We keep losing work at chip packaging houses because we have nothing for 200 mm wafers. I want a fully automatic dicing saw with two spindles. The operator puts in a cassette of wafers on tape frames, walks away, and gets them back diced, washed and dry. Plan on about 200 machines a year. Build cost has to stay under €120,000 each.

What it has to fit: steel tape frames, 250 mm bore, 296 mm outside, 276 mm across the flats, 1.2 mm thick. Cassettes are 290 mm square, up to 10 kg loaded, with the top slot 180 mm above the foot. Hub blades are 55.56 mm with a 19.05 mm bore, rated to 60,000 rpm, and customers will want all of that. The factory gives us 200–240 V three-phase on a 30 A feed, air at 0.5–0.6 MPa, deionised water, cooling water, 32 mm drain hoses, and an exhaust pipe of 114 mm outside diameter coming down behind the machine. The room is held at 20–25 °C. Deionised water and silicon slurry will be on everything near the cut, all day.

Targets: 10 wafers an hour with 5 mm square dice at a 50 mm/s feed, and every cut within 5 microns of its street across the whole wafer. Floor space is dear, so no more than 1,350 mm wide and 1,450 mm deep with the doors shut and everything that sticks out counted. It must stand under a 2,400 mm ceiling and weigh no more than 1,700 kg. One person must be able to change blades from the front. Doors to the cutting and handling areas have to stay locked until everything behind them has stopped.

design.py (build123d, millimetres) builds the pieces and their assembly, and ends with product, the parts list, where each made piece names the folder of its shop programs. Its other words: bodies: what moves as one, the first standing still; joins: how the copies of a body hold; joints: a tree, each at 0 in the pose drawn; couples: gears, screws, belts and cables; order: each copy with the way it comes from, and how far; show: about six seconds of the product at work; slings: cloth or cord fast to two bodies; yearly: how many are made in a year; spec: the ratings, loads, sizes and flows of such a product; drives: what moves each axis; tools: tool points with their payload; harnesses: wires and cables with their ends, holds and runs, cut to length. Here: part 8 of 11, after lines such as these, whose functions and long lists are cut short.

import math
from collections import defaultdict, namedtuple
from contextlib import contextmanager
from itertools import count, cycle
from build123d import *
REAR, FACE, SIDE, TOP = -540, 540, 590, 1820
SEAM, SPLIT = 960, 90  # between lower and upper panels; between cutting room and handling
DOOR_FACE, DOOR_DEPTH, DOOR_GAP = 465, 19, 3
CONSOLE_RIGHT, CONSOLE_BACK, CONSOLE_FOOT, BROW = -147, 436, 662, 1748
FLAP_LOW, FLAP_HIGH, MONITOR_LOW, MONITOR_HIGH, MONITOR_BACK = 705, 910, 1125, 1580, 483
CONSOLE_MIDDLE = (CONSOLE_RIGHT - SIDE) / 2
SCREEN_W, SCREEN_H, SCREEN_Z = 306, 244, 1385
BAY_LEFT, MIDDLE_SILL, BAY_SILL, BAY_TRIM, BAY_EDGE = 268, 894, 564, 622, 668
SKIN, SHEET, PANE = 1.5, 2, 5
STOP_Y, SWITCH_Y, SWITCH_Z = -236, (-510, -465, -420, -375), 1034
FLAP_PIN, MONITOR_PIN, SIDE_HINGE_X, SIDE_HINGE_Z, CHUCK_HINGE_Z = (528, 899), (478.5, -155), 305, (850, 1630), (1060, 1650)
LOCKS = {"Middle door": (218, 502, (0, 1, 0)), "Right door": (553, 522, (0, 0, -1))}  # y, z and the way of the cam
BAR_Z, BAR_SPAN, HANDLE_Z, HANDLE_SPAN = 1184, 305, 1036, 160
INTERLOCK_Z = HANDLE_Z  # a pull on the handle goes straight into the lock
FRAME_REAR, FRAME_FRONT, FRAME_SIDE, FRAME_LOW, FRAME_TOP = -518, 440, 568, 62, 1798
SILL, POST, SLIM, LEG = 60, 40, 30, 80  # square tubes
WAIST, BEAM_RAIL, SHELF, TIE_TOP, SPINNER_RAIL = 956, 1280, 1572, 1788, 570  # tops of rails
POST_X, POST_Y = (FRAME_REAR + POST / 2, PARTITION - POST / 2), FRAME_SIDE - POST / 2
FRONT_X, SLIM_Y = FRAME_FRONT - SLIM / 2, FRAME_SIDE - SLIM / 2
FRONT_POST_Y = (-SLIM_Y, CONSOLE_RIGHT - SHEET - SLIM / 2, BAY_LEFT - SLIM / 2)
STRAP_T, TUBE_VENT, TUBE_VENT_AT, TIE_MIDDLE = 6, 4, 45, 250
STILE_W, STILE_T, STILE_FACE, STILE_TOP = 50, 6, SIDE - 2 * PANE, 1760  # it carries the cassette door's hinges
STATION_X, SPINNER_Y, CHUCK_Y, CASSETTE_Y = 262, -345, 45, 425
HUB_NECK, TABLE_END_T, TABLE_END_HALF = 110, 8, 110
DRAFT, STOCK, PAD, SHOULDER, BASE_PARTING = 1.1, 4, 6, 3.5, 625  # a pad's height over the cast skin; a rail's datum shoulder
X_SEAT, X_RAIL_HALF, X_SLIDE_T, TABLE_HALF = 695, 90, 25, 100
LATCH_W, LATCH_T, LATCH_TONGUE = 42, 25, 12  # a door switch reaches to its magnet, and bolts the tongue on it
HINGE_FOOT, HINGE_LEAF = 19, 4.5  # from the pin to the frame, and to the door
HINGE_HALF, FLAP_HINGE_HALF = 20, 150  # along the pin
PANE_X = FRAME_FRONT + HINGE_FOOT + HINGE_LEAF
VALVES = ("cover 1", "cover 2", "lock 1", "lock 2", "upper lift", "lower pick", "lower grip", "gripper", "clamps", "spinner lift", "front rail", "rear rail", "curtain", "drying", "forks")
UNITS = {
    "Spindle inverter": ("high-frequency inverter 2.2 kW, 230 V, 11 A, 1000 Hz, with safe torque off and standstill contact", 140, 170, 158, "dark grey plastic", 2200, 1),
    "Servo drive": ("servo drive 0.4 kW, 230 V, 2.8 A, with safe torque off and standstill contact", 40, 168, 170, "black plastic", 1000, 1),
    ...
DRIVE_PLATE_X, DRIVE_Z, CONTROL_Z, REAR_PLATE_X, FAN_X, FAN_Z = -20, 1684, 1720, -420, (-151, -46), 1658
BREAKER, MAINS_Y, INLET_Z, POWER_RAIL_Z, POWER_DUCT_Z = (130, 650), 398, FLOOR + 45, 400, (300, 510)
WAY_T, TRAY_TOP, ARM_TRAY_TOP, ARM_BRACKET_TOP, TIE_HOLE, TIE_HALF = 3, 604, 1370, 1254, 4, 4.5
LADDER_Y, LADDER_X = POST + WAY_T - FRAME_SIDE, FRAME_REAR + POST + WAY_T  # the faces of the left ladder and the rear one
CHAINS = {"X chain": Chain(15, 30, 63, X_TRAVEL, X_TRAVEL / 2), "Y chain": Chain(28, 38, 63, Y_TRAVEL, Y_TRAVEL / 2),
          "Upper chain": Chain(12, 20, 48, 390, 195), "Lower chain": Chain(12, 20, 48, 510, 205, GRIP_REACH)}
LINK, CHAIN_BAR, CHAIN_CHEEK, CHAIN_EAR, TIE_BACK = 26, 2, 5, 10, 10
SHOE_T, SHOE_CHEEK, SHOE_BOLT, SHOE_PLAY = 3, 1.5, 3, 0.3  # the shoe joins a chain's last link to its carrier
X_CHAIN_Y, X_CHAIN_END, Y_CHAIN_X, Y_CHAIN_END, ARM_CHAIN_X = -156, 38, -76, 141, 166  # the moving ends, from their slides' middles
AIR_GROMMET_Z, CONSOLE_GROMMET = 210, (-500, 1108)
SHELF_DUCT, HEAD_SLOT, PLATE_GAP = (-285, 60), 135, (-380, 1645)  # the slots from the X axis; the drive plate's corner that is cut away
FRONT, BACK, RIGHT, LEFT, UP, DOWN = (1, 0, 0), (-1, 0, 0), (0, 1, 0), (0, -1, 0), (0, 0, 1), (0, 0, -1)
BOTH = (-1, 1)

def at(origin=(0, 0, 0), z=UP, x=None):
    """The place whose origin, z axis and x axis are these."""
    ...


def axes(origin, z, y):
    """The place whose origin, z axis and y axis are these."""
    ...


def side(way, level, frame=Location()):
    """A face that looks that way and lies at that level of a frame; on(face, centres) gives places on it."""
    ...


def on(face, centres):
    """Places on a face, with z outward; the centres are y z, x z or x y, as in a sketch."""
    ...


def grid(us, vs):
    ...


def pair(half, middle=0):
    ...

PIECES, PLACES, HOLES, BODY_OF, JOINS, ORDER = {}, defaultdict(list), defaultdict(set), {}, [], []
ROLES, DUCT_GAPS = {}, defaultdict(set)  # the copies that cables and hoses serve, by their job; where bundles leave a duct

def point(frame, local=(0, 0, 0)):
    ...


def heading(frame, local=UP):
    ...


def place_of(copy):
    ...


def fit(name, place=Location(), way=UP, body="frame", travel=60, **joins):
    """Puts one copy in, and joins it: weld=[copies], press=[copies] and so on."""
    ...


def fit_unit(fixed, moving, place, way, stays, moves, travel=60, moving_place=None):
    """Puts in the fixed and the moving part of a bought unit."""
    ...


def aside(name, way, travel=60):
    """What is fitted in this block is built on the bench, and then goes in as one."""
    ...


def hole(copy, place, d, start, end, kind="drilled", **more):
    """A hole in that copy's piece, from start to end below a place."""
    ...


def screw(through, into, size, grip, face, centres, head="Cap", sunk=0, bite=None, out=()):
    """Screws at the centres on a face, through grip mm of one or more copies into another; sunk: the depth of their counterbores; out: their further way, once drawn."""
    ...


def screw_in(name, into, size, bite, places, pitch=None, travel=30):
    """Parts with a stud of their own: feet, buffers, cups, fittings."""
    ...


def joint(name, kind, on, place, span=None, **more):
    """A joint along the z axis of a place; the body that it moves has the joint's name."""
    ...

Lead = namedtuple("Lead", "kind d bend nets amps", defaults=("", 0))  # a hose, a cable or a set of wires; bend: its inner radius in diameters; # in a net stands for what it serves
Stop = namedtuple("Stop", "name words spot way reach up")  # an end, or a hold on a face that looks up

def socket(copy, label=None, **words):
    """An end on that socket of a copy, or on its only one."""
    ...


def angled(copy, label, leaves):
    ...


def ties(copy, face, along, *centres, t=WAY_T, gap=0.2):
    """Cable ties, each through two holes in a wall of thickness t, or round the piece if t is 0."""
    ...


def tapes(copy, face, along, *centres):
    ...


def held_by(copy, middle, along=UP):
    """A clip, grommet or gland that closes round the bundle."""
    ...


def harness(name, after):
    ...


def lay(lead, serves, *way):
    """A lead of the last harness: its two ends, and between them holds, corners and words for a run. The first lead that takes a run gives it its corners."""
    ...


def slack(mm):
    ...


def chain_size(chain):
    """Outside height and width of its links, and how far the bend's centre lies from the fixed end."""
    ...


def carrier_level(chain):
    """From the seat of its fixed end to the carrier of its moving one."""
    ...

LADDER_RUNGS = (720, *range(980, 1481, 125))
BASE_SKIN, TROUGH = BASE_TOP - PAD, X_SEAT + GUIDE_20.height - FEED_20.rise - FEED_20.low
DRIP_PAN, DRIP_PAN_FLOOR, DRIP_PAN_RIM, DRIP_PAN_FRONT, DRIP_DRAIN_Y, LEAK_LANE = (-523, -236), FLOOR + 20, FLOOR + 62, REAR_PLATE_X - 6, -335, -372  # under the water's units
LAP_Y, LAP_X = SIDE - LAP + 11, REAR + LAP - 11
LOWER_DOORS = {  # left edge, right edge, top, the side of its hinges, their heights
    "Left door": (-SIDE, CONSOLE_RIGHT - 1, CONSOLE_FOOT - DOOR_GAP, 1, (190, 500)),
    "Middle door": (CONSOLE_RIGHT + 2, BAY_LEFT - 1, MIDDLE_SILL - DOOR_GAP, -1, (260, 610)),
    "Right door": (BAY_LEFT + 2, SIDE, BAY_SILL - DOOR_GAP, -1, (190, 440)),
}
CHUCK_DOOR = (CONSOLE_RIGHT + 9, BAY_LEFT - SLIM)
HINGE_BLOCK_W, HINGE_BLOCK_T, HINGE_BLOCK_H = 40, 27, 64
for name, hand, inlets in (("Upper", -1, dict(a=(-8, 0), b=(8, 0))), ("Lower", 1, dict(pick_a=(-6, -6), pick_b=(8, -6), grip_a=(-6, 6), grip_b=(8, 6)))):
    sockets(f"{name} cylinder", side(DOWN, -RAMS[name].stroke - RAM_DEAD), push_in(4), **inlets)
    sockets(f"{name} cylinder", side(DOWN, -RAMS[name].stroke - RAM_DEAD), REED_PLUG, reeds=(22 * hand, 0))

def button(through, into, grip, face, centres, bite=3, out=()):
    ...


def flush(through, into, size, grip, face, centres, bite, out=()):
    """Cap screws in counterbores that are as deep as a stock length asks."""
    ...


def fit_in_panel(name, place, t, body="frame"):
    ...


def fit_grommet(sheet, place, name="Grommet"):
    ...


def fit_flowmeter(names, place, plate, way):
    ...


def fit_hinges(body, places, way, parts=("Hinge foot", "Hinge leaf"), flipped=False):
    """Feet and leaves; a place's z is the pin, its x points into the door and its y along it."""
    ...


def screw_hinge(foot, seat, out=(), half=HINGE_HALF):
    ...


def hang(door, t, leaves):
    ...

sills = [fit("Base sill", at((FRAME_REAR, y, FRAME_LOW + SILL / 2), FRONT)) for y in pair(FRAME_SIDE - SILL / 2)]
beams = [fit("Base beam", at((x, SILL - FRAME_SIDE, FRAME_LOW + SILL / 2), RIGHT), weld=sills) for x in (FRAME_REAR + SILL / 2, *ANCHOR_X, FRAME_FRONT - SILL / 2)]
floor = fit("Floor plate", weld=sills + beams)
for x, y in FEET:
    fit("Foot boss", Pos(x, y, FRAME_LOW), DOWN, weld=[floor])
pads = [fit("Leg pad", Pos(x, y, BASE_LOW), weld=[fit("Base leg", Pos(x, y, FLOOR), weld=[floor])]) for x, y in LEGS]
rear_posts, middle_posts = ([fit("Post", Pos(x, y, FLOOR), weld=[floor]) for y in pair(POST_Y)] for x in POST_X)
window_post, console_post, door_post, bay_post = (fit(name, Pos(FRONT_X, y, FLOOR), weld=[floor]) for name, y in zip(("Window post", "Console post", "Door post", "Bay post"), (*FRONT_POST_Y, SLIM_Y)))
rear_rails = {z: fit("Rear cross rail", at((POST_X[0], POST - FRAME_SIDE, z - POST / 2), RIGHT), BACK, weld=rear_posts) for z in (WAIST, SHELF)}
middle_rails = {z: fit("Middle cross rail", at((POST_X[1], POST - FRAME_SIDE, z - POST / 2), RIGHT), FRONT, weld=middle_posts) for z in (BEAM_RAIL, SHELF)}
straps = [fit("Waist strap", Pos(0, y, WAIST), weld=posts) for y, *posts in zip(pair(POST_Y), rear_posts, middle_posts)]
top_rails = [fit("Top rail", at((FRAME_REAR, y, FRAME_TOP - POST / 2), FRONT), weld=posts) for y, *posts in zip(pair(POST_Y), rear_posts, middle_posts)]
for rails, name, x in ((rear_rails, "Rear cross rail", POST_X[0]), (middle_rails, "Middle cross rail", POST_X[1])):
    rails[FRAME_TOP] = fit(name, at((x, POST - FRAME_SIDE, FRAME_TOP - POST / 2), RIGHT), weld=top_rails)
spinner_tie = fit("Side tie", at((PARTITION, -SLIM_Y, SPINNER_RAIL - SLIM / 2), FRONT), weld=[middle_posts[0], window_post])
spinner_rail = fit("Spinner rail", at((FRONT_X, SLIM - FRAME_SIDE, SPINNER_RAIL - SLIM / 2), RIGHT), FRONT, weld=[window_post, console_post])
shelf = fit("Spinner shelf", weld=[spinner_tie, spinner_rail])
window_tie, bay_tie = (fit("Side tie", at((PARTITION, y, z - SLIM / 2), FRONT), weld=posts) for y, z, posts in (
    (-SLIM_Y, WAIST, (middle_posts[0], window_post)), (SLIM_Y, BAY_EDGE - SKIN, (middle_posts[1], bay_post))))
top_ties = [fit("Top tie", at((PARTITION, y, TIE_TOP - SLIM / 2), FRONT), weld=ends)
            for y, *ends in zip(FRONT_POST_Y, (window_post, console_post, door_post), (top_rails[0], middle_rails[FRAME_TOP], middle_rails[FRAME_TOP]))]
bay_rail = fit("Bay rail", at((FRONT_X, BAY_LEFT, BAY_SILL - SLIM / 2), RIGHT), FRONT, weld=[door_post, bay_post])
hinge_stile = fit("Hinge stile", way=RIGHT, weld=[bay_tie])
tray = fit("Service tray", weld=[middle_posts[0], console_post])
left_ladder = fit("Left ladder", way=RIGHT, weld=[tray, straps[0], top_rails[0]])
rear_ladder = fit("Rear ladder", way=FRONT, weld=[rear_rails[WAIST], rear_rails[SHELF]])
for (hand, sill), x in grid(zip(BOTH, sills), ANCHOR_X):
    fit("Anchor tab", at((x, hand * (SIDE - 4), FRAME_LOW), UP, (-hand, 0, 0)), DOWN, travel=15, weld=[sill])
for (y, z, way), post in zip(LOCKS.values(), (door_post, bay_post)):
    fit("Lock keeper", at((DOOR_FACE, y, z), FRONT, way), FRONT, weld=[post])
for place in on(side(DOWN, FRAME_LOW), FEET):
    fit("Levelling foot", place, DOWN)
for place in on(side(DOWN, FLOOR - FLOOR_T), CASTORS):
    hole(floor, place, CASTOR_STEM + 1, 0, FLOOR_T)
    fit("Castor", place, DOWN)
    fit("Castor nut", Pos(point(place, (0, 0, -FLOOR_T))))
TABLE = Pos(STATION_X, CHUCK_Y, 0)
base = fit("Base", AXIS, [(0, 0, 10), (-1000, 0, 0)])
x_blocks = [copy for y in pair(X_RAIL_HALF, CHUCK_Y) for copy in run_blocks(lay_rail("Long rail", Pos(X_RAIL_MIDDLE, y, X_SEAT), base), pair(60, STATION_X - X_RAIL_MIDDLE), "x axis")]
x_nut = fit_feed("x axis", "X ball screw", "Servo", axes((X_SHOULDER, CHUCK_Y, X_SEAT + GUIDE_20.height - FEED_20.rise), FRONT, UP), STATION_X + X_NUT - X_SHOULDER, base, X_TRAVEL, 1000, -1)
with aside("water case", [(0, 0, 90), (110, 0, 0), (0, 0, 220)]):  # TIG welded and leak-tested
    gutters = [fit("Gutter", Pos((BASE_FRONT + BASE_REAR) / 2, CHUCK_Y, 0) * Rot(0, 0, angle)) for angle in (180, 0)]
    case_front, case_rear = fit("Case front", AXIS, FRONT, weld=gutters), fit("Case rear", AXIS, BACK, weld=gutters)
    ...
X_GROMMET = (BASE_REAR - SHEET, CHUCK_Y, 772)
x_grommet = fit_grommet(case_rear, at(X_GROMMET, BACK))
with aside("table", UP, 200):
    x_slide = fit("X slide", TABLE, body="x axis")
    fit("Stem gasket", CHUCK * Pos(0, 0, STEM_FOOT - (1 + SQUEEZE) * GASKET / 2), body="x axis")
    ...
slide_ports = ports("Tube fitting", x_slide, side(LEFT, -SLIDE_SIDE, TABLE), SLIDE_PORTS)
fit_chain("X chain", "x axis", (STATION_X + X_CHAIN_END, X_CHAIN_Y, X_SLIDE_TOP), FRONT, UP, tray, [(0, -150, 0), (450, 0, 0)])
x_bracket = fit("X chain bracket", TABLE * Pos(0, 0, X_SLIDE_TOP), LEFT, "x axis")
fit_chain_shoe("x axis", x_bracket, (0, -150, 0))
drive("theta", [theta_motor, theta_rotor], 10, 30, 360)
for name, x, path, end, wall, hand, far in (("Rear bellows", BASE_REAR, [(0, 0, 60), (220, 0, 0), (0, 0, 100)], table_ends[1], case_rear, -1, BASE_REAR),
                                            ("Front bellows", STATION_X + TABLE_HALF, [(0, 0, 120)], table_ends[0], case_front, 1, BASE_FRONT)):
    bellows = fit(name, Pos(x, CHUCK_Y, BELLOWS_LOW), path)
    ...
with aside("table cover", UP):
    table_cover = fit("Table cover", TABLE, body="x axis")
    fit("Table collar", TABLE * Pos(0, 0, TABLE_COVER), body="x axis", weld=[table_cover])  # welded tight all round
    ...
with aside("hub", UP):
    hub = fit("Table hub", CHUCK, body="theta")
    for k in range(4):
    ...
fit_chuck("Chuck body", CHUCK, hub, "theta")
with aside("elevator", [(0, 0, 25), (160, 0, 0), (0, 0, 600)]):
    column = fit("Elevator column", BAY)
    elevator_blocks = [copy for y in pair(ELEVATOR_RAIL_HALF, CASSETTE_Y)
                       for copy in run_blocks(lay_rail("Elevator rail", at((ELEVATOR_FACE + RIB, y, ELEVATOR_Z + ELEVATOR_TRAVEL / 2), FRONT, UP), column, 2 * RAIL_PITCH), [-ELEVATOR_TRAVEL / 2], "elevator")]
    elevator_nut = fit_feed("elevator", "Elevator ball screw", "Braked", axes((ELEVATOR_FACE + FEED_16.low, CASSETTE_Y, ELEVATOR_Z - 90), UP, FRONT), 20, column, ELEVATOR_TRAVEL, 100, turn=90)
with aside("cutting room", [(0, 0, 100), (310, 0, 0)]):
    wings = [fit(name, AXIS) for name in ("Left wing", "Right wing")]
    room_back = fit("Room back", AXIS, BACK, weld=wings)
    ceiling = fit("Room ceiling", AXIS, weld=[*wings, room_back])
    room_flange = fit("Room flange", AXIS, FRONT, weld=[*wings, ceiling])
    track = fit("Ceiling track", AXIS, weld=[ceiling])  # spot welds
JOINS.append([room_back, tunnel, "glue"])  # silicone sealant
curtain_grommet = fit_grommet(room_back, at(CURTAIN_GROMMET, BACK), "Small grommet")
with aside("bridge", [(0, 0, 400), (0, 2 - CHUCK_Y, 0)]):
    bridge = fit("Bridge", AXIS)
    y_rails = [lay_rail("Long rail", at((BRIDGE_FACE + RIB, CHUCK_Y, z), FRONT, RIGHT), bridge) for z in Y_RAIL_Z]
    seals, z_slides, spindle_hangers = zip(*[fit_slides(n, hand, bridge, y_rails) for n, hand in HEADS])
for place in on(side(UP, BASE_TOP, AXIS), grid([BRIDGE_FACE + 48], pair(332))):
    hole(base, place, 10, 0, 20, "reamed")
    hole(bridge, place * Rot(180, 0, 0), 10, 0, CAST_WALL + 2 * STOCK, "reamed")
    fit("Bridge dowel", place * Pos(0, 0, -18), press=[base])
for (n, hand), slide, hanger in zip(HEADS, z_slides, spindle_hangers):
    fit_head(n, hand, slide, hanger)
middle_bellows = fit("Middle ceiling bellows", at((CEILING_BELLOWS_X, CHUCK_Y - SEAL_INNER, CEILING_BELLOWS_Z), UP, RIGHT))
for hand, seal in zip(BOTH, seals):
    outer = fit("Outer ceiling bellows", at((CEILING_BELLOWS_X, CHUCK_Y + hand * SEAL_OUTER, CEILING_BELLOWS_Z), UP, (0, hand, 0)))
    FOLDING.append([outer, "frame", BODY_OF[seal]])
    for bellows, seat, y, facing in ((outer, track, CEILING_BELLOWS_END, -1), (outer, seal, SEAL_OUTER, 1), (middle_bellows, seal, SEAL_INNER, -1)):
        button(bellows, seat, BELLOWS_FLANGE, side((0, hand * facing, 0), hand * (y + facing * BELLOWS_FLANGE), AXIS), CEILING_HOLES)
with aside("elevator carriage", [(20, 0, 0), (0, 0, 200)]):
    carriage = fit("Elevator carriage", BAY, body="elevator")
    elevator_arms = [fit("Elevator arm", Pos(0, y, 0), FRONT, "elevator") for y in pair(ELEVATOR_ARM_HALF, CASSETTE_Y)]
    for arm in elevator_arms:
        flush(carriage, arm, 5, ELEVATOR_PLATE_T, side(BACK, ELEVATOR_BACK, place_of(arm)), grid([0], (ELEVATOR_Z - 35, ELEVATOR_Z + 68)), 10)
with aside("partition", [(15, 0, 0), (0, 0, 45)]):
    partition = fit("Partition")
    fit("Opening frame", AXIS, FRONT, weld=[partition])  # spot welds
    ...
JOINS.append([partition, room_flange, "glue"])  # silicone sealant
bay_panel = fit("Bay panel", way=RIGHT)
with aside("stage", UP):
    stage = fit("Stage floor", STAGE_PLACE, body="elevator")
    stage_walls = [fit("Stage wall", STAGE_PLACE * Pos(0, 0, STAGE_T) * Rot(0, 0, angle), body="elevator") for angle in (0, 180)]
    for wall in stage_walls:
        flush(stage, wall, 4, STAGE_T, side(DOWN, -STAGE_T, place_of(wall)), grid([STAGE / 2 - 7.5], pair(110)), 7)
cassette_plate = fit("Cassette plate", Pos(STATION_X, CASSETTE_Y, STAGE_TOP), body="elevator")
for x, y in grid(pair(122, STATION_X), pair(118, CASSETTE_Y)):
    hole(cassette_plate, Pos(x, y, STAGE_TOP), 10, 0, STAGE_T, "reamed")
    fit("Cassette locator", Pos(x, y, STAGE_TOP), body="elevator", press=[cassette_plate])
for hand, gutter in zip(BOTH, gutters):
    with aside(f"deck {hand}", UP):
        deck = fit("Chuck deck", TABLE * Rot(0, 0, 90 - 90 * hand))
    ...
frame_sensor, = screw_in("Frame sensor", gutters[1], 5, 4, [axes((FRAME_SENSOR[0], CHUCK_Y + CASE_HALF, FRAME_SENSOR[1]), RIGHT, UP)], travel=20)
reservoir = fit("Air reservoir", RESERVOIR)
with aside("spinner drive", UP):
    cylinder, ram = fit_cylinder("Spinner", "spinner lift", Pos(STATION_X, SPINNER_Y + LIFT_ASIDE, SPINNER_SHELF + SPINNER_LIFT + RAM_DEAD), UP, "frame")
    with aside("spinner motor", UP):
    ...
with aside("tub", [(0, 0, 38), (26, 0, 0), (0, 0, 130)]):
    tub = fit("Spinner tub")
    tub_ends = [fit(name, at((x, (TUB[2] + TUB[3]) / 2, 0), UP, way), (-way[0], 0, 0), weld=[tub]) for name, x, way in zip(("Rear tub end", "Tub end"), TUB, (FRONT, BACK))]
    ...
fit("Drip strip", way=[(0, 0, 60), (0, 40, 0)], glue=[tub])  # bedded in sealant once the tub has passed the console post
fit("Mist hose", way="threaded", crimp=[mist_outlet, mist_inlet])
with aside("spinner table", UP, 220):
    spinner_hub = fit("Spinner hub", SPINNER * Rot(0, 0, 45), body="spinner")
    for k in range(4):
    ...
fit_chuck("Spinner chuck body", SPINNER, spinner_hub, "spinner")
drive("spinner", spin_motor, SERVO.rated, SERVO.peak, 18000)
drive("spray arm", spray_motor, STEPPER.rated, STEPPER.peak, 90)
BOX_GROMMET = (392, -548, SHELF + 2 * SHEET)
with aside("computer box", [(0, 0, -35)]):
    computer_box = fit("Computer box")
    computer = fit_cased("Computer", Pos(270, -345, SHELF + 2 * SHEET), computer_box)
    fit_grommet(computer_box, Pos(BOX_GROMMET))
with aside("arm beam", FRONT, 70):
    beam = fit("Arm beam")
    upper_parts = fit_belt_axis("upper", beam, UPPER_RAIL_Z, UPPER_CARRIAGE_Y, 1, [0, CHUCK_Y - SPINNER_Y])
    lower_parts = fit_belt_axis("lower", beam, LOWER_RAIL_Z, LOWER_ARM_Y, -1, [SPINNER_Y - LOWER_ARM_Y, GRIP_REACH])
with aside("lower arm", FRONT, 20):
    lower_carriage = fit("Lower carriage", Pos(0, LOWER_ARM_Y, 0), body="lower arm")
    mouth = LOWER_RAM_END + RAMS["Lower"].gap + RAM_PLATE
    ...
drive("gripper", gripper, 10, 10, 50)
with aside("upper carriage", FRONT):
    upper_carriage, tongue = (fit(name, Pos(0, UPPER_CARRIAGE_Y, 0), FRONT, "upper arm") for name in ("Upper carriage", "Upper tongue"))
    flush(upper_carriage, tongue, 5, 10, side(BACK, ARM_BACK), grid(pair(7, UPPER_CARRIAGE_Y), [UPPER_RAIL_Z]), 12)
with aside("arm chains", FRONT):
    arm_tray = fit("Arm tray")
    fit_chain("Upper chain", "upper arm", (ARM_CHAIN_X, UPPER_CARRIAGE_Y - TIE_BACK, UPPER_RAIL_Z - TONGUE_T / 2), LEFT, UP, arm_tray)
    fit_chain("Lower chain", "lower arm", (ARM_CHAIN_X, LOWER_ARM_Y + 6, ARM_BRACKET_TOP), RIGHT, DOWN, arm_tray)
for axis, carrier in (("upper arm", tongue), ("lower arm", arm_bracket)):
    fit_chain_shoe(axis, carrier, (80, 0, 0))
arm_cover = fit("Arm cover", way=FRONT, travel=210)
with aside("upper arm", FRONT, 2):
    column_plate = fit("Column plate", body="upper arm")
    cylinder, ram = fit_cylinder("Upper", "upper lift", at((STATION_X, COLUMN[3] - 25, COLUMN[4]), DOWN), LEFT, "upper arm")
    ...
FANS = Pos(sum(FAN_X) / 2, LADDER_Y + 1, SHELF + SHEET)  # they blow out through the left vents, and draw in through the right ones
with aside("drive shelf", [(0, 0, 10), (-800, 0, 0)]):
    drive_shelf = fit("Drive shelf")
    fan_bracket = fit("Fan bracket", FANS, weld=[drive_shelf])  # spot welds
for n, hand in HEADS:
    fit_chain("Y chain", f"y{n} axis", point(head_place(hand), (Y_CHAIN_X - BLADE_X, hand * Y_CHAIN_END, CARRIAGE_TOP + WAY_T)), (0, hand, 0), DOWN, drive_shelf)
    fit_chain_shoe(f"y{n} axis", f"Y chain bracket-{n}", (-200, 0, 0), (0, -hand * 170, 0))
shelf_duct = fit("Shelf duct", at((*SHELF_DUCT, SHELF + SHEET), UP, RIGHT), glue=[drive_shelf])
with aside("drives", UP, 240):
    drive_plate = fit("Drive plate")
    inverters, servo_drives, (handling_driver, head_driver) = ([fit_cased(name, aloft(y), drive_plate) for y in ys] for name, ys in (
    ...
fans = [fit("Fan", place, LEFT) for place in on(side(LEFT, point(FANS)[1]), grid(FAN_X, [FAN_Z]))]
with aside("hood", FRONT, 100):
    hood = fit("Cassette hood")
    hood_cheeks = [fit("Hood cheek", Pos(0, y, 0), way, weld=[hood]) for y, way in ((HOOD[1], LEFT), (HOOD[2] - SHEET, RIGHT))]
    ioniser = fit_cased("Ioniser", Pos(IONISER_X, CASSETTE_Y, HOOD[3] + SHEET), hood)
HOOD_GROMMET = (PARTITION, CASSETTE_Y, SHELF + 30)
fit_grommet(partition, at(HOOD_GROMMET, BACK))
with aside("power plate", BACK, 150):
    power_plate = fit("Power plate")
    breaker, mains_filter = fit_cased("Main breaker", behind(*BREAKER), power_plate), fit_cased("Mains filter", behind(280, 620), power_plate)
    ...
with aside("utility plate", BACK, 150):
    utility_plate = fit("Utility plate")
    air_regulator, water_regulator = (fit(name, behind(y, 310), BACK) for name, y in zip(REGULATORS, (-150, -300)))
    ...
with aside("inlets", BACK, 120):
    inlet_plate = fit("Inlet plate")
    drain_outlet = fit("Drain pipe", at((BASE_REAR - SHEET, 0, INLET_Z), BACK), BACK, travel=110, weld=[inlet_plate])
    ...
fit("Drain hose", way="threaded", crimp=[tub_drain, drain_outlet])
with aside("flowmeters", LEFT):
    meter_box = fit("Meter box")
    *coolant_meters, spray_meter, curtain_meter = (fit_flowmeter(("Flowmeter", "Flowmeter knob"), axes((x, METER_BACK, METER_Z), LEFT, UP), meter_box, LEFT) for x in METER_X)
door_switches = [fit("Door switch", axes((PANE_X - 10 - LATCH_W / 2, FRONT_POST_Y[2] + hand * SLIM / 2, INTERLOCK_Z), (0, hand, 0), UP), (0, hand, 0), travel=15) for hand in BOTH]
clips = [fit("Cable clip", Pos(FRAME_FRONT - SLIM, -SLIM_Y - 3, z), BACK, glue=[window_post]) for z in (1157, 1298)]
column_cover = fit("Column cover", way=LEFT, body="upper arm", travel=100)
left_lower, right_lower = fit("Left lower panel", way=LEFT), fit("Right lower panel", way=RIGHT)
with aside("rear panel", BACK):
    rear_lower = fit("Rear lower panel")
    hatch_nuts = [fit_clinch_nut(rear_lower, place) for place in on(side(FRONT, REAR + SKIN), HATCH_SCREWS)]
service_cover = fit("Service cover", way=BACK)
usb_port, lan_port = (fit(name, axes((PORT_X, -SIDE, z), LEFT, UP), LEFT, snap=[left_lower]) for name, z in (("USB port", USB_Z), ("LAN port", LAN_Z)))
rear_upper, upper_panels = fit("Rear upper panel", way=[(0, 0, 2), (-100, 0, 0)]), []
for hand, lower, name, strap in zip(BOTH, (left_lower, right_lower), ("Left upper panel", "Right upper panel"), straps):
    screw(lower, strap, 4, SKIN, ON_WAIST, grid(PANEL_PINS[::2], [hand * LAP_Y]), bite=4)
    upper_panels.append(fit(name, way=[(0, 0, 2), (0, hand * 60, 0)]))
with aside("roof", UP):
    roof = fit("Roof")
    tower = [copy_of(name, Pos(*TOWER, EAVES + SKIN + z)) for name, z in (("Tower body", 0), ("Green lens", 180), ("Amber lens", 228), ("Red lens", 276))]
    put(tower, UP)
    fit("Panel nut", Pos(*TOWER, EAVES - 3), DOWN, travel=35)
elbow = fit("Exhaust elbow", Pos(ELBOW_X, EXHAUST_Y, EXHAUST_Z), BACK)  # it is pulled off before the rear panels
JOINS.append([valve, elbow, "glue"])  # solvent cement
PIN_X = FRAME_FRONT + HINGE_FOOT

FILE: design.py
def fit_lower_door(name, hinge_post, latch_post, out=()):
    (left, right, _, hand, heights), body, after, way = LOWER_DOORS[name], name.lower(), {}, FRONT
    pin_y = (right if hand > 0 else left) - hand * 6
    if name in LOCKS:
        lock = at((DOOR_FACE, *LOCKS[name][:2]), FRONT, LOCKS[name][2])
        after, way = {"after": {f"{body} lock": 90}}, [heading(lock, (-9, 0, 0)), (60, 0, 0)]
    else:
        screw_in("Door catch", latch_post, 4, 6, on(side(FRONT, FRAME_FRONT), [(-SLIM_Y, heights[1] + 100)]))
    with aside(body, way):
        door = fit(name, body=body)
        feet, leaves = fit_hinges(body, [at((PIN_X, pin_y, z), (0, 0, -hand)) for z in heights], BACK, flipped=hand < 0)
        JOINS.extend([leaf, door, "weld"] for leaf in leaves)  # spot welds
        joint(body, "hinge", "frame", at((PIN_X, pin_y, heights[0]), (0, 0, hand)), [0, 90], holds_by="hand", **after)
        if name in LOCKS:
            joint(f"{body} lock", "hinge", body, lock, [0, 90], holds_by=[fit_in_panel("Door lock", lock, SKIN, body), fit("Door lock cam", lock, BACK, f"{body} lock")])
    for foot in feet:
        screw_hinge(foot, hinge_post, out)


fit_lower_door("Right door", door_post, bay_post)
fit_lower_door("Middle door", console_post, door_post)

low_angle, high_angle = fit("Window angle", Pos(TIE_MIDDLE, 2 * PANE - SIDE, WAIST + SKIN), LEFT), fit("Window angle", at((TIE_MIDDLE, 2 * PANE - SIDE, TIE_TOP + SHEET), DOWN, BACK))
button([low_angle, left_lower], window_tie, SHEET + SKIN, side(UP, WAIST + SKIN + SHEET), grid(pair(100, TIE_MIDDLE), [-LAP_Y]), out=[(0, 0, 40)])
button(high_angle, top_ties[0], SHEET, side(UP, TIE_TOP + SHEET), grid(pair(100, TIE_MIDDLE), [-LAP_Y]))
side_window = fit("Side window", way=LEFT)
for angle in (low_angle, high_angle):
    button(side_window, angle, PANE, side(LEFT, -PANE, place_of(angle)), grid((-149, 131), [14]))
button(fit("Bay sill", way=FRONT), bay_rail, SKIN, side(UP, BAY_SILL + SKIN), grid([FRONT_X], (300, 500)), out=[(0, 0, 100)])
screw(fit("Mullion", way=FRONT), door_post, 4, DOOR_FACE - FRAME_FRONT, side(FRONT, DOOR_FACE), grid([FRONT_POST_Y[2]], (1000, 1660)), sunk=23, bite=4)

# ---------------------------------------------------------------- fitting: console and doors

with aside("console", FRONT, 360):
    cheeks = [fit("Console left cheek", Pos(0, -SIDE, 0))]
    shell = [fit(name, way=RIGHT, weld=cheeks) for name in ("Console hood", "Console fascia", "Console chin", "Console back")]
    roof_ledge = fit("Roof ledge", way=RIGHT, weld=[fit("Console right cheek", Pos(0, CONSOLE_RIGHT - SHEET, 0), RIGHT, weld=shell)])
    console_hood, fascia, _, console_back = shell
    SCREEN_GROMMET = (FRAME_FRONT + 16, -225, MONITOR_HIGH + 2)
    fit_grommet(console_hood, at(SCREEN_GROMMET, DOWN))
    fit_grommet(console_back, at((FRAME_FRONT, *CONSOLE_GROMMET), BACK))
    lamp, *keys, reset = (fit_in_panel(name, at((FACE, y, SWITCH_Z), FRONT), SHEET) for name, y in zip(("Pilot lamp", "Key switch", "Key switch", "Push button"), SWITCH_Y))
    stop_switch, _ = fit_unit("Stop switch", "Stop button", at((FACE, STOP_Y, SWITCH_Z), FRONT), FRONT, "frame", "frame")
    fit("Stop switch nut", at((FACE - SHEET - 5, STOP_Y, SWITCH_Z), FRONT), BACK)
    cutting_meters = [fit_flowmeter(["Console flowmeter"], axes((FRAME_FRONT + SHEET, y, 750), FRONT, UP), console_back, [(20, 0, 0), (0, 0, 30), (120, 0, 0)]) for y in pair(45, CONSOLE_MIDDLE)]
for post, y in zip((window_post, console_post), FRONT_POST_Y):
    button(console_back, post, SHEET, side(FRONT, FRAME_FRONT + SHEET), grid([y], (760, MONITOR_HIGH - 25)))
roof_pane = fit("Roof pane")
for seat, centres in ((top_ties[2], grid(pair(100, TIE_MIDDLE), [FRONT_POST_Y[2] + 2])), (roof_ledge, [(TIE_MIDDLE + 100, CONSOLE_RIGHT + 15)])):
    button(roof_pane, seat, PANE, side(UP, TIE_TOP + PANE), centres)
fit_lower_door("Left door", console_post, window_post, [(0, -400, 0), (-10, 0, 0)])

hinge_bar = fit("Monitor hinge bar", way=FRONT)
screw([console_post, console_back], hinge_bar, 6, SLIM + SHEET, side(BACK, FRAME_FRONT - SLIM), grid([FRONT_POST_Y[1]], (1260, 1440)))
feet, leaves = fit_hinges("monitor", [at((*MONITOR_PIN, z), DOWN) for z in (MONITOR_LOW + 80, MONITOR_HIGH - 80)], FRONT)
for foot in feet:
    screw_hinge(foot, hinge_bar)
joint("monitor", "hinge", "frame", Pos(point(place_of(feet[0]))), [0, 90], holds_by="hand")
with aside("screen", FRONT):
    monitor_back = fit("Monitor back", body="monitor")
    screen = fit("Touch screen", Pos(FACE, CONSOLE_MIDDLE, SCREEN_Z), FRONT, "monitor")
    button(monitor_back, screen, SHEET, side(BACK, MONITOR_BACK), grid(pair(50, CONSOLE_MIDDLE), pair(50, SCREEN_Z)), 6)  # VESA 100
hang(monitor_back, SHEET, leaves)
with aside("bezel", FRONT):
    monitor = fit("Monitor housing", body="monitor")
    bar = at((FACE, CONSOLE_MIDDLE, BAR_Z), FRONT)
    screw(monitor, fit("Monitor bar", bar, FRONT, "monitor"), 5, SHEET, side(DOWN, -SHEET, bar), grid(pair(BAR_SPAN / 2), [0]))
    fit("Stylus holder", Pos(FACE, CONSOLE_RIGHT - 32, 1250), FRONT, "monitor", glue=[monitor])
for way, z in ((UP, MONITOR_LOW + 2 * SHEET), (DOWN, MONITOR_HIGH - 2 * SHEET)):
    button(monitor_back, monitor, SHEET, side(way, z), grid([MONITOR_BACK + 14], pair(110, CONSOLE_MIDDLE)), out=[(0, 0, 16 * way[2]), (-22, 0, 0)])

feet, leaves = fit_hinges("meter flap", [at((FLAP_PIN[0], CONSOLE_MIDDLE, FLAP_PIN[1]), RIGHT)], FRONT, ("Flap hinge foot", "Flap hinge leaf"))
screw_hinge(feet[0], fascia, half=FLAP_HINGE_HALF)
joint("meter flap", "hinge", "frame", at(point(place_of(feet[0])), LEFT), [0, 90], holds_by="hand")
fit("Meter flap", way=FRONT, body="meter flap", glue=leaves)  # acrylic adhesive, which leaves its face plain


def fit_clear_door(name, handle_y, magnet_y):
    body = name.lower()
    pane = fit(name, body=body)
    fit(f"{name} trim", way=FRONT, body=body, glue=[pane])  # foam tape
    handle, magnet = at((PANE_X + PANE, handle_y, HANDLE_Z), FRONT, UP), axes((PANE_X, magnet_y, INTERLOCK_Z), BACK, UP)
    screw(pane, fit("Door handle", handle, FRONT, body), 5, PANE, side(DOWN, -PANE, handle), grid(pair(HANDLE_SPAN / 2), [0]))
    button(pane, fit("Door magnet", magnet, BACK, body), PANE, side(DOWN, -PANE, magnet), grid([0], pair(18)), 5)
    return pane


hinge_blocks = [fit("Hinge block", Pos(FRAME_FRONT, CONSOLE_RIGHT - SHEET, z), RIGHT) for z in CHUCK_HINGE_Z]  # screwed on, as the water case must pass this post
for copy in hinge_blocks:
    flush(copy, console_post, 4, HINGE_BLOCK_W, side(RIGHT, HINGE_BLOCK_W, place_of(copy)), grid([-19], pair(12)), 4)
feet, leaves = fit_hinges("chuck door", [Pos(PIN_X, CHUCK_DOOR[0] + 3, point(place_of(copy))[2]) for copy in hinge_blocks], FRONT)
for foot, copy in zip(feet, hinge_blocks):
    screw_hinge(foot, copy)
joint("chuck door", "hinge", "frame", at(point(place_of(feet[0])), DOWN), [0, 90], holds_by="hand")
with aside("chuck door", FRONT):
    pane = fit_clear_door("Chuck door", FRONT_POST_Y[2] - 44, FRONT_POST_Y[2] - (SLIM + LATCH_T) / 2)
hang(pane, PANE, leaves)

bay_window = fit("Bay window", way=RIGHT)
button(bay_window, partition, PANE, side(RIGHT, SIDE - PANE), grid([SPLIT + 18], (720, 1440)))
screw([bay_window, hinge_stile], hood_cheeks[1], 4, PANE + STILE_T, side(RIGHT, SIDE - PANE), [(280, STILE_TOP - 25)], bite=3)
with aside("cassette door", RIGHT):
    pane = fit_clear_door("Cassette door", FRONT_POST_Y[2] + 44, FRONT_POST_Y[2] + (SLIM + LATCH_T) / 2)
    feet, leaves = fit_hinges("cassette door", [at((SIDE_HINGE_X, SIDE - PANE + HINGE_LEAF, z), UP, LEFT) for z in SIDE_HINGE_Z], RIGHT, ("Hinge plate", "Hinge wing"))
    hang(pane, PANE, leaves)
for foot in feet:
    button([foot, bay_window], hinge_stile, HINGE_LEAF - 1.5 + PANE, side(BACK, 1.5, place_of(foot)), grid([-18], pair(12)), 4)
joint("cassette door", "hinge", "frame", place_of(feet[0]), [0, 178], holds_by="hand")

# ---------------------------------------------------------------- wiring: leads and common ways

MAINS_CORD = Lead("4x6 cable black", 13.4, 3, "L1 L2 L3 PE", 21)
PHASES, EARTH_BOND = Lead("6 mm2 600 V", 4.8, 2.5, "L1 L2 L3", 21), Lead("6 mm2 600 V", 4.8, 2.5, "PE")
BRANCH, SERVO_LINK = Lead("2.5 mm2 600 V", 3.7, 2.5, "L1 L2 L3", 14), Lead("2.5 mm2 600 V", 3.7, 2.5, "L1 L2 L3 PE", 7)
FEEDER, SUPPLY_FEEDER = Lead("4x2.5 cable black", 9.6, 3, "L1 L2 L3 PE", 14), Lead("3x2.5 cable black", 8.5, 3, "L1 L2 PE", 2.4)
DRIVER_FEEDER = Lead("3x1.5 cable black", 7.4, 3, "L1 L2 PE", 4)
SPINDLE_CABLE, BRUSH_LEAD = Lead("4x1 screened chain cable orange", 6.5, 5, "#U #V #W PE", 6.7), Lead("0.75 mm2 flex", 2, 5, "PE")
SERVO_CABLE = Lead("4x0.75 screened chain cable orange", 6.5, 5, "#U #V #W PE", 2.8)
STEPPER_CABLE = Lead("4x0.5 screened chain cable black", 6.2, 5, "#A+ #A- #B+ #B-", 3)
BRAKED_CABLE = Lead("6x0.5 screened chain cable black", 7.2, 5, "#A+ #A- #B+ #B- #BRAKE+ #BRAKE-", 3)
ENCODER_CABLE = Lead("6x0.14 screened chain cable green", 5, 5, "#5V #0V #DATA+ #DATA- #CLOCK+ #CLOCK-", 0.15)
SENSOR_CABLE, REED_CABLE = Lead("3x0.14 chain cable grey", 3.5, 3, "+24V #IN GND", 0.03), Lead("4x0.14 chain cable grey", 3.8, 3, "+24V #OUT #BACK GND", 0.02)
STAGES_CABLE = Lead("6x0.14 chain cable grey", 4.4, 3, "+24V #OUT1 #BACK1 #OUT2 #BACK2 GND", 0.02)
DRIVER_SUPPLY, SMALL_SUPPLY = Lead("1.5 mm2", 2.8, 3, "+24V GND", 1.5), Lead("0.5 mm2", 1.7, 4, "+24V GND", 0.5)
SWITCH_WIRES, SAFETY_CABLE = Lead("AWG24", 1.4, 4, "+24V #IN", 0.02), Lead("4x0.25 cable yellow", 4.8, 3, "#11 #12 #21 #22", 0.02)
DOOR_CABLE = Lead("6x0.25 cable yellow", 5.6, 3, "#11 #12 #21 #22 #RELEASE GND", 0.17)
VALVE_CABLE = Lead("16x0.14 cable grey", 6, 3, " ".join(f"#{k + 1}" for k in range(len(VALVES))) + " GND", 0.3)
ETHERNET, USB = Lead("Cat6 chain cable green", 5.5, 4, " "), Lead("USB cable black", 4, 4, " ")
AIR_HOSE, WATER_HOSE, COOLANT_HOSE = ({d: Lead(f"PU hose {d}x{inside} {colour}", d, 3.5) for d, inside in ((4, 2.5), (6, 4), (10, 6.5))} for colour in ("grey", "blue", "green"))
VACUUM_HOSE = Lead("PU hose 4x2.5 black", 4, 3.5)

WIRED = clips[-1]  # the harnesses go in after it, before the panels
ON_SHELF, UNDER_SHELF, ON_TRAY, UNDER_TRAY = side(UP, SHELF + SHEET), side(DOWN, SHELF), side(UP, TRAY_TOP), side(DOWN, TRAY_TOP - WAY_T)
BEHIND_PLATES, SHELF_LANE = side(BACK, REAR_PLATE_X - SHEET), SHELF + 12
DUCT_LANES = {"head 1": -246, "head 2": -257, "steppers": -269, "cabinet": -282, "lower": -297, "rear": -312, "mains": -322}  # side by side in the shelf's duct
PLATE_LANES = cycle((-11, 0, 11))
DUCT_GAPS["Shelf duct"].update(y for slot in pair(HEAD_SLOT, CHUCK_Y - SHELF_DUCT[1]) for y in pair(15, slot))
FRONT_LANES = {"cabinet": -392, "cameras": -412, "data": -432, "arms": -454, "console": -488}  # on the shelf, from the duct's end to the front


def down_left_ladder(x):
    return ties(left_ladder, side(RIGHT, LADDER_Y), "z", *grid([x], LADDER_RUNGS[::-1]))


def down_rear_ladder(y):
    return ties(rear_ladder, side(FRONT, LADDER_X), "z", *grid([y], LADDER_RUNGS[:0:-1]))


def front_lane(name, *xs):
    return ties(drive_shelf, ON_SHELF, "x", *grid(xs, [FRONT_LANES[name]]))


def duct_lane(name, *ys):
    """A bundle in the shelf's duct is taped near each place where cables join or leave it."""
    return tapes(shelf_duct, side(UP, SHELF + SHEET + 1.5), "y", *grid([DUCT_LANES[name]], ys))


def along_duct(lane, y0, y1):
    passed = sorted((tie for tie in lane if min(y0, y1) + 40 < tie.spot.Y < max(y0, y1) - 40), key=lambda tie: abs(tie.spot.Y - y0))
    x, way = lane[0].spot.X, [item for tie in passed for item in ({"in": shelf_duct, "inside": math.inf}, tie)][1:]
    return [(x, y0, SHELF_LANE), *way] * bool(way) + [(x, y1, SHELF_LANE)]


def via_duct(start, lane, end):
    """From a socket on the drive plate along a lane of the shelf's duct, to another socket or to a tie on the shelf or on a ladder."""
    x, (_, y0, z0), (x1, y1, z1) = lane[0].spot.X, start.spot, end.spot
    beyond = {left_ladder: [(x1, y1 + 8, SHELF_LANE)], rear_ladder: [(x, y1, SHELF_LANE), (x, y1, DRIVE_Z), (x1 + 6, y1, DRIVE_Z)]}.get(end.words.get("tie"))
    *way, last = along_duct(lane, y0, y1)
    return start, (x, y0, max(z0, 1640)), *way, *(beyond or [last] + [(x, y1, max(z1, 1640))] * (z1 > SHELF_LANE)), end


def jumper(start, end, out):
    """A bow between two sockets on the drive plate."""
    return start, *((min(start.spot.X, end.spot.X) - out, stop.spot.Y, stop.spot.Z) for stop in (start, end)), end


def to_front(start, tie):
    """From a socket on the drive plate's left end down to the shelf."""
    return start, (-176, start.spot.Y, start.spot.Z), (-176, tie.spot.Y, SHELF_LANE - 4), tie


def through_chain(axis, seat, carrier, aside_by, t=WAY_T):
    """The ties before a chain's fixed and moving ends and the run between them, in a lane beside its middle."""
    copy = ROLES[f"{axis} chain"]
    chain, place = CHAINS[copy.rpartition("-")[0]], place_of(copy)
    fixed, = ties(seat, side(UP, 0, place), "x", (-TIE_BACK, aside_by), gap=SHOE_T)
    moving, = ties(carrier, side(DOWN, carrier_level(chain), place), "x", (chain.ahead - chain.overrun - TIE_BACK, aside_by), t=t, gap=SHOE_T)
    return fixed, point(place, (chain_size(chain)[2], 0, 0)), {"chain": True}, moving


def board_socket(ref, x, y):
    return Stop(f"board {ref}", {"board": board, "ref": ref, "keyed": "label sleeve"}, Vector(point(BOARD_PLACE, (x, y, 12))), Vector(BACK), 8, None)


BOARD_INPUTS = {name: board_socket(f"J{k + 3}", -48, 19.5 - 13 * k) for k, name in enumerate(("break1", "break2", "height1", "height2"))}
x_drive, theta_drive, spinner_drive = servo_drives

# ---------------------------------------------------------------- wiring: mains and cabinet


def via_plate_duct(duct, start, end):
    x, middle, z = point(place_of(duct), (0, next(PLATE_LANES), 25))
    DUCT_GAPS["Plate duct"].update(round(middle - stop.spot.Y) for stop in (start, end))
    return start, (x, start.spot.Y, z), (x, end.spot.Y, z), {"in": duct, "inside": abs(start.spot.Y - end.spot.Y)}, end


harness("Mains", WIRED)
gland, TERMINAL_X = place_of(mains_gland), socket(terminal_row, "cord").spot.X
outside = Stop("supply", {"by": "open", "at": point(gland, (0, 0, 36)), "out": FRONT}, Vector(point(gland, (0, 0, 36))), Vector(FRONT), 0, None)
lay(MAINS_CORD, "", outside, held_by(mains_gland, (0, 0, 10)), (TERMINAL_X, MAINS_Y, INLET_Z), socket(terminal_row, "cord"))
riser, = ties(power_plate, BEHIND_PLATES, "z", (BREAKER[0] + 55, BREAKER[1]))
lay(PHASES, "", *via_plate_duct(high_duct, socket(terminal_row, "mains"), riser), (TERMINAL_X + 15, riser.spot.Y, 745), socket(breaker, "line"))
for duct, start, end in ((high_duct, (breaker, "load"), (mains_filter, "line")), (high_duct, (mains_filter, "load"), (contactors[0], "top")), (low_duct, (contactors[0], "bottom"), (contactors[1], "bottom")),
                         (high_duct, (contactors[1], "top"), (protectors[0], "top")), (high_duct, (contactors[1], "top 2"), (protectors[1], "top"))):
    lay(PHASES, "", *via_plate_duct(duct, socket(*start), socket(*end)))
lay(PHASES._replace(nets="L1 L2", amps=SUPPLY_FEEDER.amps), "", *via_plate_duct(high_duct, socket(contactors[0], "top 2"), socket(protectors[2], "top")))  # the 24 V stays on after a stop
lane = duct_lane("mains", -155, 20, 260, 430)
for protector, group, feeder in zip(protectors, ("spindles", "servos", "supply"), (FEEDER, FEEDER._replace(amps=8.5), SUPPLY_FEEDER)):
    lay(BRANCH._replace(nets=feeder.nets.removesuffix(" PE"), amps=feeder.amps), "", *via_plate_duct(low_duct, socket(protector, "bottom"), socket(terminal_row, f"{group} in")))
    source = socket(terminal_row, group)
    rungs = down_rear_ladder(source.spot.Y)
    load = socket({"spindles": inverters[1], "servos": x_drive, "supply": power_supply}[group], "mains")
    aloft_way = via_duct(load, lane, rungs[0]) if group == "supply" else (load, (LADDER_X + 6, source.spot.Y, SHELF + 60), rungs[0])
    lay(feeder, "", *aloft_way, *rungs[1:], *ties(power_plate, BEHIND_PLATES, "z", (source.spot.Y, 700)), source)
for start, end in ((spinner_drive, head_driver), (head_driver, handling_driver)):
    lay(DRIVER_FEEDER, "", *via_duct(socket(start, "mains on"), lane, socket(end, "mains")))
lug = Stop("earth screw", {"on": power_plate, "by": "ring M4", "at": EARTH_SCREW, "out": RIGHT, "row": BACK}, Vector(EARTH_SCREW) + Vector(BACK) * 3, Vector(RIGHT), 18, None)
lay(EARTH_BOND, "", socket(terminal_row, "earth"), (TERMINAL_X, socket(terminal_row, "earth").spot.Y, EARTH_SCREW[2]), lug)

harness("Cabinet", WIRED)
lay(FEEDER._replace(amps=7), "", socket(inverters[1], "mains on"), socket(inverters[0], "mains"))
for start, end in zip(servo_drives, servo_drives[1:]):
    lay(SERVO_LINK, "", socket(start, "mains on"), socket(end, "mains"))
lay(Lead("4 mm2", 4.2, 3, "+24V GND", 20), "", *jumper(socket(power_supply, "output"), socket(fuses, "feed"), 25))
lay(DRIVER_SUPPLY, "", *jumper(socket(fuses, "driver 1"), socket(handling_driver, "supply"), 40))
lane = duct_lane("cabinet", -195, -50, 50)
lay(Lead("2x1.5 cable grey", 6.3, 3, "+24V GND", DRIVER_SUPPLY.amps), "", *via_duct(socket(fuses, "driver 2"), lane, socket(head_driver, "supply")))
lay(SMALL_SUPPLY, "", *jumper(socket(fuses, "relay"), socket(safety_relay, "supply"), 35))
lay(SMALL_SUPPLY._replace(amps=2), "", *jumper(socket(fuses, "io"), socket(io_module, "supply"), 45))
lay(SMALL_SUPPLY._replace(nets="+24V>24V_IN GND", amps=0.2), "", *jumper(socket(fuses, "board"), board_socket("J1", 48, 20), 30))
lay(Lead("5x0.25 cable grey", 5.2, 3, "BREAK1 BREAK2 HEIGHT1 HEIGHT2 GND", 0.01), "", *jumper(socket(io_module, "board"), board_socket("J2", 48, -5.6), 40))
TORQUE_OFF = Lead("5x0.25 cable yellow", 5.2, 3, "STO_1 STO_2 STILL_1 STILL_2 GND", 0.05)
lay(TORQUE_OFF, "", *jumper(socket(safety_relay, "drivers"), socket(handling_driver, "stop"), 70))
fieldbus = (io_module, handling_driver, inverters[0], head_driver, inverters[1], *servo_drives[::-1])
for start, end in zip(fieldbus, fieldbus[1:]):
    lay(ETHERNET, "", *jumper(socket(start, "bus on"), socket(end, "bus"), 50))
for start, end in zip(fieldbus[1:], fieldbus[2:]):
    lay(TORQUE_OFF, "", *jumper(socket(start, "stop on"), socket(end, "stop"), 35))
fan_ties = ties(fan_bracket, side(LEFT, point(FANS)[1]), "x", *[(x - 20, FAN_Z + 60) for x in FAN_X])
for n, fan in enumerate(fans, 1):
    supply = socket(fuses, f"fan {n}")
    lay(SWITCH_WIRES._replace(nets="+24V GND", amps=0.13), "", supply, (-190, supply.spot.Y, supply.spot.Z), (-190, fan_ties[0].spot.Y - 1, supply.spot.Z + 4), *fan_ties[:n], socket(fan))

lane, = front_lane("cabinet", -118)
lay(DRIVER_SUPPLY._replace(amps=3.8), "", *to_front(socket(fuses, "computer"), lane), socket(computer, "supply"))
lay(ETHERNET, "", *to_front(socket(io_module, "bus"), lane), socket(computer, "bus"))
lay(Lead("4x0.25 cable grey", 4.8, 3, "#GREEN #AMBER #RED GND", 0.13), "tower", *to_front(socket(io_module, "tower"), lane), (20, -392, 1590), slack(50), socket(tower[0]))
across_shelf = [(27, FRONT_LANES["cabinet"], SHELF_LANE - 4), *ties(drive_shelf, ON_SHELF, "y", *grid([27], range(-300, 201, 125)))]
lay(SMALL_SUPPLY, "", *to_front(socket(fuses, "ioniser"), lane), *across_shelf, *ties(drive_shelf, ON_SHELF, "y", (27, 325)), (27, *HOOD_GROMMET[1:]), (130, *HOOD_GROMMET[1:]), socket(ioniser))
for n, (hand, switch) in enumerate(zip(BOTH, door_switches), 1):
    y = FRONT_POST_Y[2] + hand * 5
    lay(DOOR_CABLE, f"door {n}", *to_front(socket(safety_relay, f"door {n}"), lane), *across_shelf, (20, y, SHELF_LANE - 4), (20, y, TIE_TOP - SLIM - 4),
        *tapes(middle_rails[FRAME_TOP], side(DOWN, FRAME_TOP - POST), "x", (POST_X[1] - 10, y)), *tapes(top_ties[2], side(DOWN, TIE_TOP - SLIM), "x", (180, y), (310, y)),
        (FRAME_FRONT - SLIM - 3, y, TIE_TOP - SLIM - 3), *tapes(door_post, side(BACK, FRAME_FRONT - SLIM), "z", *grid([y], (1680, 1520, 1360, 1200))),
        (FRAME_FRONT - SLIM - 6, y + hand * 18, 1145), socket(switch))

harness("Console", left_lower)
lane = front_lane("console", -118, 30)
gather, = ties(console_back, side(FRONT, FRAME_FRONT + SHEET), "z", (CONSOLE_GROMMET[0], SWITCH_Z + 50))
console_way = [*lane[1:], (SPLIT, -510, SHELF + 9), *ties(computer_box, side(UP, SHELF + 2 * SHEET), "x", (125, -520), (340, -548)), (*BOX_GROMMET[:2], SHELF_LANE + 4), (*BOX_GROMMET[:2], SHELF - 40),
               *(held_by(clip, (-5.75, 0, 0)) for clip in clips[::-1]), (404, -556, CONSOLE_GROMMET[1]), (404, *CONSOLE_GROMMET), (449, *CONSOLE_GROMMET), gather]
along_switches = ties(console_back, side(FRONT, FRAME_FRONT + SHEET), "y", *grid((-440, -310), [SWITCH_Z + 42]))
for lead, serves, start, switch in ((SWITCH_WIRES._replace(nets="#ON GND"), "lamp", io_module, lamp), (SWITCH_WIRES, "key 1", io_module, keys[0]), (SWITCH_WIRES, "key 2", io_module, keys[1]),
                                    (SWITCH_WIRES, "reset", safety_relay, reset), (SWITCH_WIRES._replace(nets=SAFETY_CABLE.nets), "stop", safety_relay, stop_switch)):
    lay(lead, serves, *to_front(socket(start, serves), lane[0]), *console_way, *along_switches * (switch == stop_switch), slack(45), socket(switch))

harness("Screen", "@screen")
hole(console_back, at((FRAME_FRONT, -225, 1624), BACK), 36, 0, SHEET)
hole(monitor_back, at((MONITOR_BACK, *socket(screen).words["at"][1:]), BACK), 20, 0, SHEET)
lay(USB._replace(kind="USB-C cable black"), "", socket(computer, "screen"), (*SCREEN_GROMMET[:2], 1631), (*SCREEN_GROMMET[:2], 1570), *ties(console_back, side(FRONT, FRAME_FRONT + SHEET), "z", (-225, 1540)),
    slack(28), *ties(monitor_back, side(BACK, MONITOR_BACK), "z", (-225, 1228)), (479, -225, 1190), (470, socket(screen).spot.Y, 1190), angled(screen, "screen", DOWN))

# ---------------------------------------------------------------- wiring: axes, sensors and valves


def lay_servo(axis, drive_copy, lane, first, *way):
    for lead, label in ((SERVO_CABLE, "motor"), (ENCODER_CABLE, "encoder")):
        lay(lead, axis, *via_duct(socket(drive_copy, label), lane, first), *way, socket(ROLES[axis], label))


harness("Rear cables", WIRED)
rungs = down_rear_ladder(MAINS_Y - 4)
x_way = [(LADDER_X + 6, MAINS_Y - 4, DRIVE_Z), *rungs, (LADDER_X + 6, MAINS_Y - 4, 740), *ties(power_plate, BEHIND_PLATES, "y", (270, 740)), (-462, 170, 772), (-462, *X_GROMMET[1:]), held_by(x_grommet, (0, 0, -1))]
for lead, label in ((SERVO_CABLE, "motor"), (ENCODER_CABLE, "encoder")):
    lay(lead, "x axis", socket(x_drive, label), *x_way, socket(ROLES["x axis"], label))
lay(SENSOR_CABLE, "x home", socket(x_drive, "home"), *x_way, (-392, 92, 750), (-392, 92, TROUGH + STOCK + 2),
    *tapes(base, side(UP, TROUGH + STOCK), "x", *grid(range(-340, 311, 130), [92])), (340, 88, TROUGH + 8), socket(ROLES["x axis home"]))
lane, coil_ties = duct_lane("rear", -275, 340), ties(power_plate, BEHIND_PLATES, "y", (340, 715))
for n, contactor in enumerate(contactors, 1):
    coil = socket(contactor, "coil")
    lay(SAFETY_CABLE._replace(nets="#COIL GND #21 #22", amps=0.2), f"contactor {n}", *via_duct(socket(safety_relay, f"contactor {n}"), lane, rungs[0]), *rungs[1:], *coil_ties, (coil.spot.X, 280, 690), coil)

harness("Valve cables", WIRED)
rungs = down_left_ladder(-312)
valve_way = [(-312, LADDER_Y + 8, DRIVE_Z), *rungs, (-312, -519, 655), (-428, -450, 655), *ties(utility_plate, BEHIND_PLATES, "y", (-385, 655))]
to_regulator = [(-486, -176, 560), *tapes(valves, side(UP, UNITS["Valve manifold"][3], place_of(valves)), "y", (-84, 0))]
to_coolant = [(-440, -340, 655), (-487, -372, 560), *tapes(water_valves, side(UP, UNITS["Water valve"][3], place_of(water_valves)), "y", (-62, -10)), (-505, -392, 345)]
for lead, label, *end in ((VALVE_CABLE, "valves", socket(valves, "coils")), (VALVE_CABLE._replace(nets="#1 #2 #3 #4 #IN1 #IN2 #IN3 #IN4 +24V GND"), "ejectors", socket(ejectors, "coils")),
                          (VALVE_CABLE._replace(nets=" ".join(f"#{k + 1}" for k in range(12)) + " +24V GND"), "sensors", (-505, -262, 655), socket(valves, "sensors")),
                          (Lead("12x0.25 cable grey", 6.6, 3, "#1 #2 #3 #4 #5 #INLET #COOLANT #FLOW1 #FLOW2 #LEAK +24V GND", 1.4), "water", (-428, -350, 655), socket(water_valves, "coils")),
                          (REED_CABLE._replace(nets="+24V #FLOW1 #FLOW2 GND"), "coolant", *to_coolant, socket(coolant, "switches")),
                          (SENSOR_CABLE, "pressure", *to_regulator, (-503, -176, 330), socket(air_regulator, "switch"))):
    lay(lead, label, socket(io_module, label), *valve_way, *end)
lay(SAFETY_CABLE._replace(nets="#COIL GND #21 #22", amps=0.1), "dump", socket(safety_relay, "dump"), *valve_way, *to_regulator, (-512, -205, 340), socket(air_regulator, "dump"))

harness("Leak cables", WIRED)
down_plate = ties(utility_plate, BEHIND_PLATES, "z", (LEAK_LANE, 335), (LEAK_LANE, 270))
lay(SENSOR_CABLE, "leak", socket(water_valves, "leak"), *down_plate, socket(leak_sensor))
for name in ("water", "coolant in"):
    coil = socket(inlets[name], "lead")
    lay(Lead("2x0.25 cable grey", 3.8, 3, "#COIL GND", 0.21), name, socket(water_valves, name), *down_plate, (REAR_PLATE_X - 8, LEAK_LANE, 232), (FRAME_REAR + 10, LEAK_LANE, 232), (coil.spot.X, coil.spot.Y, 232), coil)

harness("Lower cables", WIRED)
lane, rungs = duct_lane("lower", 290, -205, -315), down_left_ladder(-232)
trunk = [*rungs[1:], *ties(tray, ON_TRAY, "x", (-165, -505))]
left_tie, right_tie = ties(tray, ON_TRAY, "y", (-105, -420), (-105, -270))

table_way = [*trunk, left_tie, right_tie, (-105, X_CHAIN_Y - 7, TRAY_TOP + 7), *through_chain("x axis", tray, x_bracket, -7)]
lay_servo("theta", theta_drive, lane, rungs[0], *table_way)
ON_TABLE_END = side(FRONT, TABLE_END_T - TABLE_HALF, TABLE)
up_table = [point(TABLE, (-60, -150, 760)), *tapes(table_ends[1], ON_TABLE_END, "z", (-95, 805)), point(TABLE, (-88, -95, 848))]
across_table = tapes(table_ends[1], ON_TABLE_END, "y", (-40, 848), (100, 848))
for n, (sensor, way, label) in enumerate(zip(height_sensors, ([], across_table), ("right", "left")), 1):
    lay(SENSOR_CABLE, f"height{n}", *via_duct(BOARD_INPUTS[f"height{n}"], lane, rungs[0]), *table_way, *up_table, *way, socket(sensor, label))
spinner_tie, spray_tie = ties(tray, ON_TRAY, "x", (-15, SPINNER_Y), (-15, -452))
